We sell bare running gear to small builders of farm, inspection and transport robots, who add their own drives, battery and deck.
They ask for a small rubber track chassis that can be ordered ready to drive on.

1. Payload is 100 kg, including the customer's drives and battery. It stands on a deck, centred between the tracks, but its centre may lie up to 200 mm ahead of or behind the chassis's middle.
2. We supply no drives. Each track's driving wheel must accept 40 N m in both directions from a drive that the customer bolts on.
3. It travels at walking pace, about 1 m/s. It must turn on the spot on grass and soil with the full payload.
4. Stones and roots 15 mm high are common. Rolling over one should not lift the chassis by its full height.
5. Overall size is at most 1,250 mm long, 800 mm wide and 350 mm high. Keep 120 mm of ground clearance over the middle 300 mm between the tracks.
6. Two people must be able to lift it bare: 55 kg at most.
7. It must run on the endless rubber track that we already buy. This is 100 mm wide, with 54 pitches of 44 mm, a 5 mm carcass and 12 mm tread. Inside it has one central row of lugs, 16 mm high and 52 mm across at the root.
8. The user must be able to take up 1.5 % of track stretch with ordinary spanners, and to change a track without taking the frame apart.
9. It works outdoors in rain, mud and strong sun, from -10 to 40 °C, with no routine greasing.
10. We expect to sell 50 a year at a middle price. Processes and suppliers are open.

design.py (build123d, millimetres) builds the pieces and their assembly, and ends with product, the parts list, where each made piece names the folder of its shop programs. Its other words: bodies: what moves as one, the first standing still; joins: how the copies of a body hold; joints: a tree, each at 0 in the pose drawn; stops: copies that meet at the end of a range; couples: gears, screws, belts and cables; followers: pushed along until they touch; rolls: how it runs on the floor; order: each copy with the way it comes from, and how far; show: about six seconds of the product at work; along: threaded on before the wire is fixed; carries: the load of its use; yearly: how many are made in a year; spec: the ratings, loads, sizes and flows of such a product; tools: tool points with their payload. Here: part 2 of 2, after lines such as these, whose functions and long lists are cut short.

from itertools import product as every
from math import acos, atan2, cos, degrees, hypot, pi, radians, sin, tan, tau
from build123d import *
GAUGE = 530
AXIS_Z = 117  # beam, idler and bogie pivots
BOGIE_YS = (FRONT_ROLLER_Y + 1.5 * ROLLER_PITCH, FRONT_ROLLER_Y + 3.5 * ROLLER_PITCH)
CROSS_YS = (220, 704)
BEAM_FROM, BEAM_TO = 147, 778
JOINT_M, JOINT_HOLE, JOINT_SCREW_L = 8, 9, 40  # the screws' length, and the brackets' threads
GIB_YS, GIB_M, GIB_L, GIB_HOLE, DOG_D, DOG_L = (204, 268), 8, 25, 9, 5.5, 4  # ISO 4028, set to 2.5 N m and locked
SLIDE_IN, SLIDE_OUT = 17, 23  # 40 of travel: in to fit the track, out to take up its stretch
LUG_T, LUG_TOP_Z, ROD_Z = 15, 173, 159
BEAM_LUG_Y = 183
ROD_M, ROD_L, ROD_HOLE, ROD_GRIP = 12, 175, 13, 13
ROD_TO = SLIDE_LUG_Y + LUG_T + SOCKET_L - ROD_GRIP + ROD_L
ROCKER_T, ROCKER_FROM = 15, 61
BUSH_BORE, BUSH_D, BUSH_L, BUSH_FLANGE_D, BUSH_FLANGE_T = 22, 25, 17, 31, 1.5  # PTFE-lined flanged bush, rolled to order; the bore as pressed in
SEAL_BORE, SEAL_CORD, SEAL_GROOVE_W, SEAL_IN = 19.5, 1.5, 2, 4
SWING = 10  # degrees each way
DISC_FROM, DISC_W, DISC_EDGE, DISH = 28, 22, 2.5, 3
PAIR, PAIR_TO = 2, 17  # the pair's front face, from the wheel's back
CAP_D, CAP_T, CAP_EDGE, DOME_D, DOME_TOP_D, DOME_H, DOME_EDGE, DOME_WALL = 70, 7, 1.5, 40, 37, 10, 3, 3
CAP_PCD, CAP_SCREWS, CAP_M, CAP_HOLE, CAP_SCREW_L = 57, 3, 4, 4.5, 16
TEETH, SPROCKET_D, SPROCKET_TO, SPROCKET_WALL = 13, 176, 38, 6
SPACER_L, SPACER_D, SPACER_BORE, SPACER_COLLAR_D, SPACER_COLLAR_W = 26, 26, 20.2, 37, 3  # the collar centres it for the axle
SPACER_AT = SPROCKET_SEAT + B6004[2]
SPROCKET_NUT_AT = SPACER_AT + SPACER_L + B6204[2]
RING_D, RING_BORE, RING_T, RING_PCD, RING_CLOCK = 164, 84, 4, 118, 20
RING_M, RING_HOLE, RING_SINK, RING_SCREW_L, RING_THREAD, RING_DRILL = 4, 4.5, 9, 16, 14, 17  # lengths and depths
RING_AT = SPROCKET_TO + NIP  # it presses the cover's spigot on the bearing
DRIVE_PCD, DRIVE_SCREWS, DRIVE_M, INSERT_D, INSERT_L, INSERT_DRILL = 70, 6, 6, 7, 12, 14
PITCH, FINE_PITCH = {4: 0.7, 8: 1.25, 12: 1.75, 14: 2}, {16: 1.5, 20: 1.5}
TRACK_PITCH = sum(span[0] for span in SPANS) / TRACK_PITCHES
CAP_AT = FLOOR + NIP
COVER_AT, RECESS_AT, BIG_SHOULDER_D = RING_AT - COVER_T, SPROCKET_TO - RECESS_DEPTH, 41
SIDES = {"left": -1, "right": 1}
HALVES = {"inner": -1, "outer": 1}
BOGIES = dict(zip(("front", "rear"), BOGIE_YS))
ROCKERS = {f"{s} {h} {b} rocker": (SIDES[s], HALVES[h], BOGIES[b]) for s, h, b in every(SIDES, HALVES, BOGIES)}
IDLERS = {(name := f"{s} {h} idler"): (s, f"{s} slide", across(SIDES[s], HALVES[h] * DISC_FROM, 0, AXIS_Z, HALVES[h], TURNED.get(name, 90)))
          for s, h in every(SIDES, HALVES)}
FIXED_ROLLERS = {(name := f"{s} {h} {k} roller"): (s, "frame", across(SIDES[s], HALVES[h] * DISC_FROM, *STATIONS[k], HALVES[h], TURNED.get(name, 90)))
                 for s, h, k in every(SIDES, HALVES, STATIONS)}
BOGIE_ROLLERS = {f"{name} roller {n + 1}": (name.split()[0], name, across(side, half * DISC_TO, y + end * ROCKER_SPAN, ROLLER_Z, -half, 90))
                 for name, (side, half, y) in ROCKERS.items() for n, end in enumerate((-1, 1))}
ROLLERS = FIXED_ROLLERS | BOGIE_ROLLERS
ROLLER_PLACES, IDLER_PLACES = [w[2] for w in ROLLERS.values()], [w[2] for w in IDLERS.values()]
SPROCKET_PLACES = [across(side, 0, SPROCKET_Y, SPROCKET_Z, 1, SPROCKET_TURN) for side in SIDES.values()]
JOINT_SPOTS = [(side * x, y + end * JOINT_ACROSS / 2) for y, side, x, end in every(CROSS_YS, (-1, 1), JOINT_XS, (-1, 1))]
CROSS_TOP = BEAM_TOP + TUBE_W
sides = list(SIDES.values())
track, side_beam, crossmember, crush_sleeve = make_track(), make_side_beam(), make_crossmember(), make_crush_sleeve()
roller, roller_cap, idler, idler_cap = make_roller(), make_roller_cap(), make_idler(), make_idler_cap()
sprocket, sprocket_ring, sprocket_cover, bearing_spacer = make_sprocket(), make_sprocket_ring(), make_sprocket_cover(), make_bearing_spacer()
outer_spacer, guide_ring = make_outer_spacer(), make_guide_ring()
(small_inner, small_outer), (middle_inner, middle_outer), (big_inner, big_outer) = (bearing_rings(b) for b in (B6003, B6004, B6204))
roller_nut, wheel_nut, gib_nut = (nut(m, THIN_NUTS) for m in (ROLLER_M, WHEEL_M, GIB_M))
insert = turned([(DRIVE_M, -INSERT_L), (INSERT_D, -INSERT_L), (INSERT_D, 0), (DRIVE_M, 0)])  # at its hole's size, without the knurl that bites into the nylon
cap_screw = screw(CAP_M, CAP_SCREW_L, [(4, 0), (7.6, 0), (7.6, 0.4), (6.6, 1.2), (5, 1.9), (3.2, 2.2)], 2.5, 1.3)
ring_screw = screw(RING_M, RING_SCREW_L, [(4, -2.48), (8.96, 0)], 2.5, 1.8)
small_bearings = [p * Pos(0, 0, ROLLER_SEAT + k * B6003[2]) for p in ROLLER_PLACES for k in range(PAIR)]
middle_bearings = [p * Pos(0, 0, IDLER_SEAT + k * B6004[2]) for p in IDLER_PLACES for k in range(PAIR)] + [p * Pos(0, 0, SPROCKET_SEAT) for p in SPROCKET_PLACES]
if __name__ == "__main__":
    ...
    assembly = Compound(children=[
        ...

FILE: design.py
        *[p * small_inner for p in small_bearings],  # Roller bearing inner
        *[p * small_outer for p in small_bearings],  # Roller bearing outer
        *[p * Pos(0, 0, PAIR_TO) * roller_nut for p in ROLLER_PLACES],  # Roller nut, thread lock
        *[p * Pos(0, 0, CAP_AT) * roller_cap for p in ROLLER_PLACES],  # Roller cap
        *[p * idler for p in IDLER_PLACES],  # Idler
        *[p * middle_inner for p in middle_bearings],  # Wheel bearing inner
        *[p * middle_outer for p in middle_bearings],  # Wheel bearing outer
        *[p * Pos(0, 0, PAIR_TO) * wheel_nut for p in IDLER_PLACES],  # Idler nut, thread lock
        *[p * Pos(0, 0, CAP_AT) * idler_cap for p in IDLER_PLACES],  # Idler cap
        *[p * Pos(0, 0, CAP_AT + CAP_T) * at * cap_screw for p in ROLLER_PLACES + IDLER_PLACES for at in PolarLocations(CAP_PCD / 2, CAP_SCREWS)],  # Cap screw, thread lock
        *[p * sprocket for p in SPROCKET_PLACES],  # Sprocket
        *[p * Pos(0, 0, RECESS_AT) * at * insert for p in SPROCKET_PLACES for at in PolarLocations(DRIVE_PCD / 2, DRIVE_SCREWS)],  # Drive insert
        *[p * Pos(0, 0, SPACER_AT) * bearing_spacer for p in SPROCKET_PLACES],  # Bearing spacer
        *[p * Pos(0, 0, SPACER_AT) * outer_spacer for p in SPROCKET_PLACES],  # Outer spacer
        *[p * Pos(0, 0, SPACER_AT + SPACER_L) * big_inner for p in SPROCKET_PLACES],  # Sprocket bearing inner
        *[p * Pos(0, 0, SPACER_AT + SPACER_L) * big_outer for p in SPROCKET_PLACES],  # Sprocket bearing outer
        *[p * Pos(0, 0, SPROCKET_NUT_AT) * wheel_nut for p in SPROCKET_PLACES],  # Sprocket nut, thread lock
        *[p * Pos(0, 0, DISC_FROM) * guide_ring for p in SPROCKET_PLACES],  # Guide ring
        *[p * Pos(0, 0, COVER_AT) * sprocket_cover for p in SPROCKET_PLACES],  # Sprocket cover
        *[p * Pos(0, 0, RING_AT) * sprocket_ring for p in SPROCKET_PLACES],  # Sprocket ring
        *[p * Pos(0, 0, RING_AT + RING_T) * at * ring_screw for p in SPROCKET_PLACES for at in PolarLocations(RING_PCD / 2, TEETH, RING_CLOCK)],  # Ring screw, thread lock
        *[Plane((s * GAUGE / 2, 0, 0), (0, 1, 0), (1, 0, 0)).location * track for s in sides],  # Track
    ])

# ---------------------------------------------------------------- product

GREEN, BLACK, ZINC = "#2fa84a paint", "#1c1c1e plastic", "zinc steel"
S235, S355, NYLON = "mild steel S235", "structural steel S355", "PA6"


def made(name, material, finish=GREEN):
    return {name: {"folder": name.lower().replace(" ", "_"), "material": material, "finish": finish}}


pieces = {}
for name in ("Joint plate", "Joint bracket", "Gib pad", "Tension lug", "Rocker plate", "Sprocket ring"):
    pieces |= made(name, S235)
for name in ("Side beam", "Roller hanger", "Carrier post", "Sprocket stub", "Stub bulkhead", "Sprocket post", "Sprocket arm", "Crossmember",
             "Roller axle", "Bogie pin", "Sprocket axle", "Idler axle", "Idler slide", "Rod socket", "Rocker sleeve", "Stub axle",
             "Stop pad", "Stop finger", "Crush sleeve"):
    pieces |= made(name, S355)
for name in ("Roller", "Roller cap", "Idler", "Idler cap", "Sprocket", "Guide ring", "Sprocket cover"):
    pieces |= made(name, NYLON, BLACK)
for name in ("Bearing spacer", "Outer spacer"):
    pieces |= made(name, "free-cutting steel 11SMnPb30", ZINC)
pieces |= {
    "Track": {"bought": "rubber track 100 x 44 x 54, endless corded belt", "material": "rubber NR", "finish": "#26262b rubber",
              "grams": 4000},  # an estimate, with its steel cords
    "Roller bearing inner": {"bought": "BEARING 6003"}, "Roller bearing outer": {"bought": "BEARING 6003"},
    "Wheel bearing inner": {"bought": "BEARING 6004"}, "Wheel bearing outer": {"bought": "BEARING 6004"},
    "Sprocket bearing inner": {"bought": "BEARING 6204"}, "Sprocket bearing outer": {"bought": "BEARING 6204"},
    "Pivot bush": {"bought": f"self-lubricating flanged bush {BUSH_BORE} x {BUSH_D} x {BUSH_L}, PTFE-lined bronze, rolled to order", "material": "phosphor bronze", "finish": "bronze"},
    "Pivot seal": {"bought": f"ORING {SEAL_BORE}x{SEAL_CORD}", "material": "rubber NBR"},
    "Gib screw": {"bought": f"dog point set screw M{GIB_M} x {GIB_L}, ISO 4028", "material": "bolt steel 23MnB4", "finish": ZINC,
                  "threads": [{"male": True, "d": GIB_M, "pitch": PITCH[GIB_M], "from": [0, 0, 0], "to": [0, 0, DOG_L - GIB_L]}]},
    "Gib nut": {"bought": f"ISO4035 M{GIB_M}"}, "Drive insert": {"bought": f"INSERT M{DRIVE_M}x{INSERT_L}"},
    "Pivot washer": {"bought": "ISO7089 M14"}, "Pivot nut, thread lock": {"bought": "ISO4032 M14"},
    "Joint washer": {"bought": "ISO7089 M8"}, "Joint screw, thread lock": {"bought": f"ISO4762 M8x{JOINT_SCREW_L}", "finish": ZINC},
    "Tension rod, thread lock": {"bought": f"ROD M12x{ROD_L}", "finish": "blackened steel"},
    "Adjusting nut": {"bought": "ISO4032 M12"}, "Lock nut": {"bought": "ISO4032 M12"}, "Roller nut, thread lock": {"bought": "ISO4035 M16x1.5"},
    "Idler nut, thread lock": {"bought": "ISO4035 M20x1.5"}, "Sprocket nut, thread lock": {"bought": "ISO4035 M20x1.5"},
    # These two go into nylon, and take a thread lock that is made for plastics
    "Cap screw, thread lock": {"bought": f"ISO7380 M4x{CAP_SCREW_L}", "finish": ZINC},
    "Ring screw, thread lock": {"bought": f"ISO10642 M4x{RING_SCREW_L}", "finish": ZINC},
}


def copies(name, *numbers):
    return [f"{name}-{n + 1}" for n in numbers]


def one(name, number):
    return f"{name}-{number + 1}"


def put(names, way, travel):
    return {"put": names, "from": list(way), "travel": travel}


def hinge(name, on, at, **more):
    return {"name": name, "type": "hinge", "on": on, "moves": name, "at": list(at), "axis": [-1, 0, 0], **more}


def facing(place, way=1):
    return [round(way * v) for v in place.z_axis.direction]


X, Y, Z = (1, 0, 0), (0, 1, 0), (0, 0, 1)
bodies, joints, joins, couples, followers, stops = {"frame": []}, [], [], [], [], []
order, wheel_steps = [], {}

# Side frames and crossmembers: MIG fillet welds of 2 to 3 mm leg, in a jig. No weld bead is drawn
for n, (s, side) in enumerate(SIDES.items()):
    beam, inboard, pair = one("Side beam", n), (-side, 0, 0), (2 * n, 2 * n + 1)
    hangers, pins, pads, plates, brackets = (copies(name, *pair) for name in ("Roller hanger", "Bogie pin", "Stop pad", "Joint plate", "Joint bracket"))
    carrier, lug, gib, bulkhead = (one(name, n) for name in ("Carrier post", "Tension lug", "Gib pad", "Stub bulkhead"))
    stub, post, arm, axle = (one(f"Sprocket {name}", n) for name in ("stub", "post", "arm", "axle"))
    axles = copies("Roller axle", 3 * n, 3 * n + 1, 3 * n + 2)
    joins += [[part, beam, "weld"] for part in (*hangers, *pins, *pads, *plates, gib, carrier, lug, stub)]
    joins += [[a, b, "weld"] for a, b in (*zip(axles, [*hangers, carrier]), *zip(brackets, plates), (bulkhead, stub), (post, stub), (arm, post), (axle, arm))]
    order += [{"group": f"{s} frame", "steps": [
        {"put": [beam]}, put([*hangers, *pads, gib], (0, 0, -1), 20), put([carrier, lug, stub], Z, 20), put([bulkhead], (side, 0, 0), 25),
        put(plates, inboard, 20), put(brackets, inboard, 20), put(pins + axles, inboard, 130),
        put([post], inboard, 20), put([arm], Z, 20), put([axle], (side, 0, 0), 90)]}]
    order += [{"put": [f"@{s} frame"]} if n == 0 else put([f"@{s} frame"], X, 50)]
for n in range(len(CROSS_YS)):
    sleeves = copies("Crush sleeve", *range(8 * n, 8 * n + 8))
    joins += [[sleeve, one("Crossmember", n), "weld"] for sleeve in sleeves]
    order += [{"group": f"crossmember {n + 1}", "steps": [{"put": [one("Crossmember", n)]}, put(sleeves, (0, 0, -1), 25)]},
              put([f"@crossmember {n + 1}"], Z, 90)]
order += [put(copies("Joint washer", *range(len(JOINT_SPOTS))), Z, 10), put(copies("Joint screw, thread lock", *range(len(JOINT_SPOTS))), Z, 50)]

# Tensioners: the track's pull keeps the adjusting nut against the beam's lug, so turning it moves the slide.
# Outward, the taut track ends the travel first; only a stretched track, or none, lets the slide reach the lock nuts
TURNS = 360 / PITCH[ROD_M]
for n, (s, side) in enumerate(SIDES.items()):
    slide, axle, socket = (one(name, n) for name in ("Idler slide", "Idler axle", "Rod socket"))
    rod, adjuster, lug = (one(name, n) for name in ("Tension rod, thread lock", "Adjusting nut", "Tension lug"))
    locks, at = copies("Lock nut", 2 * n, 2 * n + 1), [side * GAUGE / 2, BEAM_LUG_Y, ROD_Z]
    bodies |= {f"{s} slide": [slide, axle, socket, rod], f"{s} adjuster": [adjuster], f"{s} lock": locks}
    joins += [[axle, slide, "weld"], [socket, slide, "weld"], [rod, socket, "glue"]]
    backed_off = {f"{s} lock": SLIDE_OUT * TURNS}
    on_rod = {"type": "screw", "on": f"{s} slide", "at": at, "axis": Y, "pitch": PITCH[ROD_M]}
    joints += [{"name": f"{s} lock", "moves": f"{s} lock", **on_rod, "range": [0, (ROD_TO - BEAM_LUG_Y - LUG_T) * TURNS], "comes_out": True},
               {"name": f"{s} adjuster", "moves": f"{s} adjuster", **on_rod, "range": [-SLIDE_IN * TURNS, SLIDE_OUT * TURNS], "after": backed_off},
               {"name": f"{s} slide", "type": "slide", "on": "frame", "moves": f"{s} slide", "at": [at[0], BEAM_FROM, AXIS_Z], "axis": Y,
                "range": [-SLIDE_OUT, SLIDE_IN], "after": backed_off}]
    followers += [{"joint": f"{s} slide", "between": [adjuster, lug], "toward": 1}]
    stops += [{"joint": f"{s} slide", "at": SLIDE_IN, "between": [slide, one("Side beam", n)]},
              {"joint": f"{s} slide", "at": -SLIDE_OUT, "between": [locks[0], lug]}]
    order += [{"group": f"{s} slide", "steps": [{"put": [slide]}, put([axle], (-side, 0, 0), 90), put([socket], Y, 10),
                                                put([rod], Y, 30), put([adjuster], Y, 160)]},
              put([f"@{s} slide"], (0, -1, 0), 200), put(locks[:1], Y, 130), put(locks[1:], Y, 120),
              *[put(copies(name, 2 * n, 2 * n + 1), (0, 0, -1), 25) for name in ("Gib screw", "Gib nut")]]

# Wheels: the bearings are pressed in, the nut clamps their inner rings on the axle, and the cap their outer rings in the wheel.
for k, (name, (s, on, place)) in enumerate((ROLLERS | IDLERS).items()):
    n, front = list(SIDES).index(s), facing(place)
    kind, bearing, number = ("Roller", "Roller bearing", k) if name in ROLLERS else ("Idler", "Wheel bearing", k - len(ROLLERS))
    disc, lid, clamp = (one(part, number) for part in (kind, f"{kind} cap", f"{kind} nut, thread lock"))
    inners, outers = (copies(f"{bearing} {part}", *range(PAIR * number, PAIR * (number + 1))) for part in ("inner", "outer"))
    screws = copies("Cap screw, thread lock", *range(CAP_SCREWS * k, CAP_SCREWS * (k + 1)))
    bodies[name] = [disc, *outers, lid, *screws]
    bodies.setdefault(on, []).extend([*inners, clamp])
    joins += [[outer, disc, "press"] for outer in outers]
    joints += [hinge(name, on, place.position)]
    couples += [{"follows": name, "drive": f"{s} sprocket", "between": [disc, one("Sprocket", n)], "belt": one("Track", n)}]
    screw_on = put(screws, front, 20)
    if "inner" in name and name not in BOGIE_ROLLERS:  # these screws are brought in between the side frames
        screw_on = {"put": screws, "path": [[100 * v for v in front], [0, 0, -300] if on == "frame" else [0, -1000, 0]]}
    wheel_steps[name] = [{"group": name, "steps": [{"put": [disc]}, *[put(list(rings), front, 30) for rings in zip(inners, outers)]]}, put([f"@{name}"], front, 45),
                         put([clamp], front, 25), put([lid], front, 25), screw_on]

# Bogie rockers: MIG welded with 3 mm legs, reamed and bushed, each with its two rollers. The ground's load on these sets them; there is no spring
for k, (name, (side, half, y)) in enumerate(ROCKERS.items()):
    out, back, station = (side * half, 0, 0), (-side * half, 0, 0), (side > 0) * len(BOGIE_YS) + BOGIE_YS.index(y)
    plate, sleeve, finger = (one(part, k) for part in ("Rocker plate", "Rocker sleeve", "Stop finger"))
    stubs, bushes = copies("Stub axle", 2 * k, 2 * k + 1), copies("Pivot bush", 2 * k, 2 * k + 1)
    bodies[name] += [plate, sleeve, finger, *stubs, *bushes]
    joins += [[part, plate, "weld"] for part in (sleeve, *stubs)] + [[finger, sleeve, "weld"]]
    joins += [[bushes[0], sleeve, "press"], [bushes[1], plate, "press"]]
    joints += [hinge(name, "frame", (side * (GAUGE / 2 + half * ROCKER_FROM), y, AXIS_Z), range=[-SWING, SWING], holds_by="load")]
    stops += [{"joint": name, "at": end * SWING, "between": [finger, one("Stop pad", station)]} for end in (-1, 1)]
    on_bench = [{"put": [plate]}, put([sleeve, *stubs], back, 25), put([finger], (0, 0, -1), 10), put(bushes[:1], back, 25), put(bushes[1:], out, 25),
                *wheel_steps[f"{name} roller 1"], *wheel_steps[f"{name} roller 2"]]
    seals = [put([seal], out, 80) for seal in copies("Pivot seal", 2 * k, 2 * k + 1)]
    wheel_steps[name] = [{"group": name, "steps": on_bench}, *seals, put([f"@{name}"], out, 90),
                         put([one("Pivot washer", k)], out, 25), put([one("Pivot nut, thread lock", k)], out, 25)]

# The inner wheels and the sprocket go on first; the track slides into the open pockets; the outer wheels and the rings shut it in.
# In service the slack track is bent over the outer wheels, with only the two rings taken off
for n, (s, side) in enumerate(SIDES.items()):
    name, out = f"{s} sprocket", (side, 0, 0)
    wheel_copy, cover, guide, face_ring = (one(part, n) for part in ("Sprocket", "Sprocket cover", "Guide ring", "Sprocket ring"))
    spacer, wide_spacer, lock = (one(part, n) for part in ("Bearing spacer", "Outer spacer", "Sprocket nut, thread lock"))
    inners, outers = ([one(f"Wheel bearing {part}", PAIR * len(IDLERS) + n), one(f"Sprocket bearing {part}", n)] for part in ("inner", "outer"))
    screws = copies("Ring screw, thread lock", *range(TEETH * n, TEETH * (n + 1)))
    inserts = copies("Drive insert", *range(DRIVE_SCREWS * n, DRIVE_SCREWS * (n + 1)))
    bodies[name] = [wheel_copy, cover, guide, face_ring, wide_spacer, *outers, *screws, *inserts]
    joins += [[part, wheel_copy, "press"] for part in outers + inserts]
    joints += [hinge(name, "frame", SPROCKET_PLACES[n].position)]
    half_steps = {h: [step for part in [*ROCKERS, *FIXED_ROLLERS, *IDLERS] if part.startswith(f"{s} {h}") for step in wheel_steps[part]] for h in HALVES}
    order += [*half_steps["inner"],
              {"group": name, "steps": [{"put": [wheel_copy]}, put(inserts, out, 20), put([inners[0], outers[0]], out, 70), put([wide_spacer], out, 60),
                                        put([spacer], out, 60), put([inners[1], outers[1]], out, 35)]},
              put([f"@{name}"], out, 100), put([lock], out, 40), put([one("Track", n)], out, 160), *half_steps["outer"],
              put([guide], out, 30), put([cover], out, 40), put([face_ring], out, 25), put(screws, out, 25)]


def driven(turns):
    """Both sprockets so many turns on, and the way that the chassis has gone."""
    return {"roll": round(turns * TEETH * TRACK_PITCH), **{f"{s} sprocket": 360 * turns for s in SIDES}}


def rocked(front, rear):
    return {name: front if y == BOGIES["front"] else rear for name, (_, _, y) in ROCKERS.items()}


# No motor, brake, board, cable or supply is fitted. The buyer's drives go on the M6 inserts under the sprocket covers
PAYLOAD_KG, SPROCKET_NM = 100, 40
product = {
    "name": "Small rubber track chassis",
    "yearly": 50,
    "pieces": pieces,
    "bodies": bodies,
    "joins": joins,
    "joints": joints,
    "stops": stops,
    "couples": couples,
    "followers": followers,
    "order": order,
    "tools": [{"on": "Crossmember-1", "at": [0, CROSS_YS[0], CROSS_TOP], "payload_kg": PAYLOAD_KG}],
    "carries": [{"on": copies("Crossmember", 0, 1), "newtons": 10 * PAYLOAD_KG}],
    "rolls": {"along": Y, "wheels": []},  # it rolls on its tracks, and no wheel touches the floor
    "show": [{"move": driven(0.5) | rocked(0, 0), "seconds": 1.5},
             {"move": driven(1) | rocked(-SWING / 2, SWING / 2), "seconds": 1},
             {"move": driven(1.5) | rocked(SWING / 2, -SWING / 2), "seconds": 1},
             {"move": driven(0) | rocked(0, 0), "seconds": 2},
             {"move": {f"{s} adjuster": -3 * 360 for s in SIDES}, "seconds": 1}],
    "spec": {"grams": 51000, "use": "vehicle, outdoor",
             "loads": [{"joint": f"{s} sprocket", "newton_metres": SPROCKET_NM} for s in SIDES]},
}
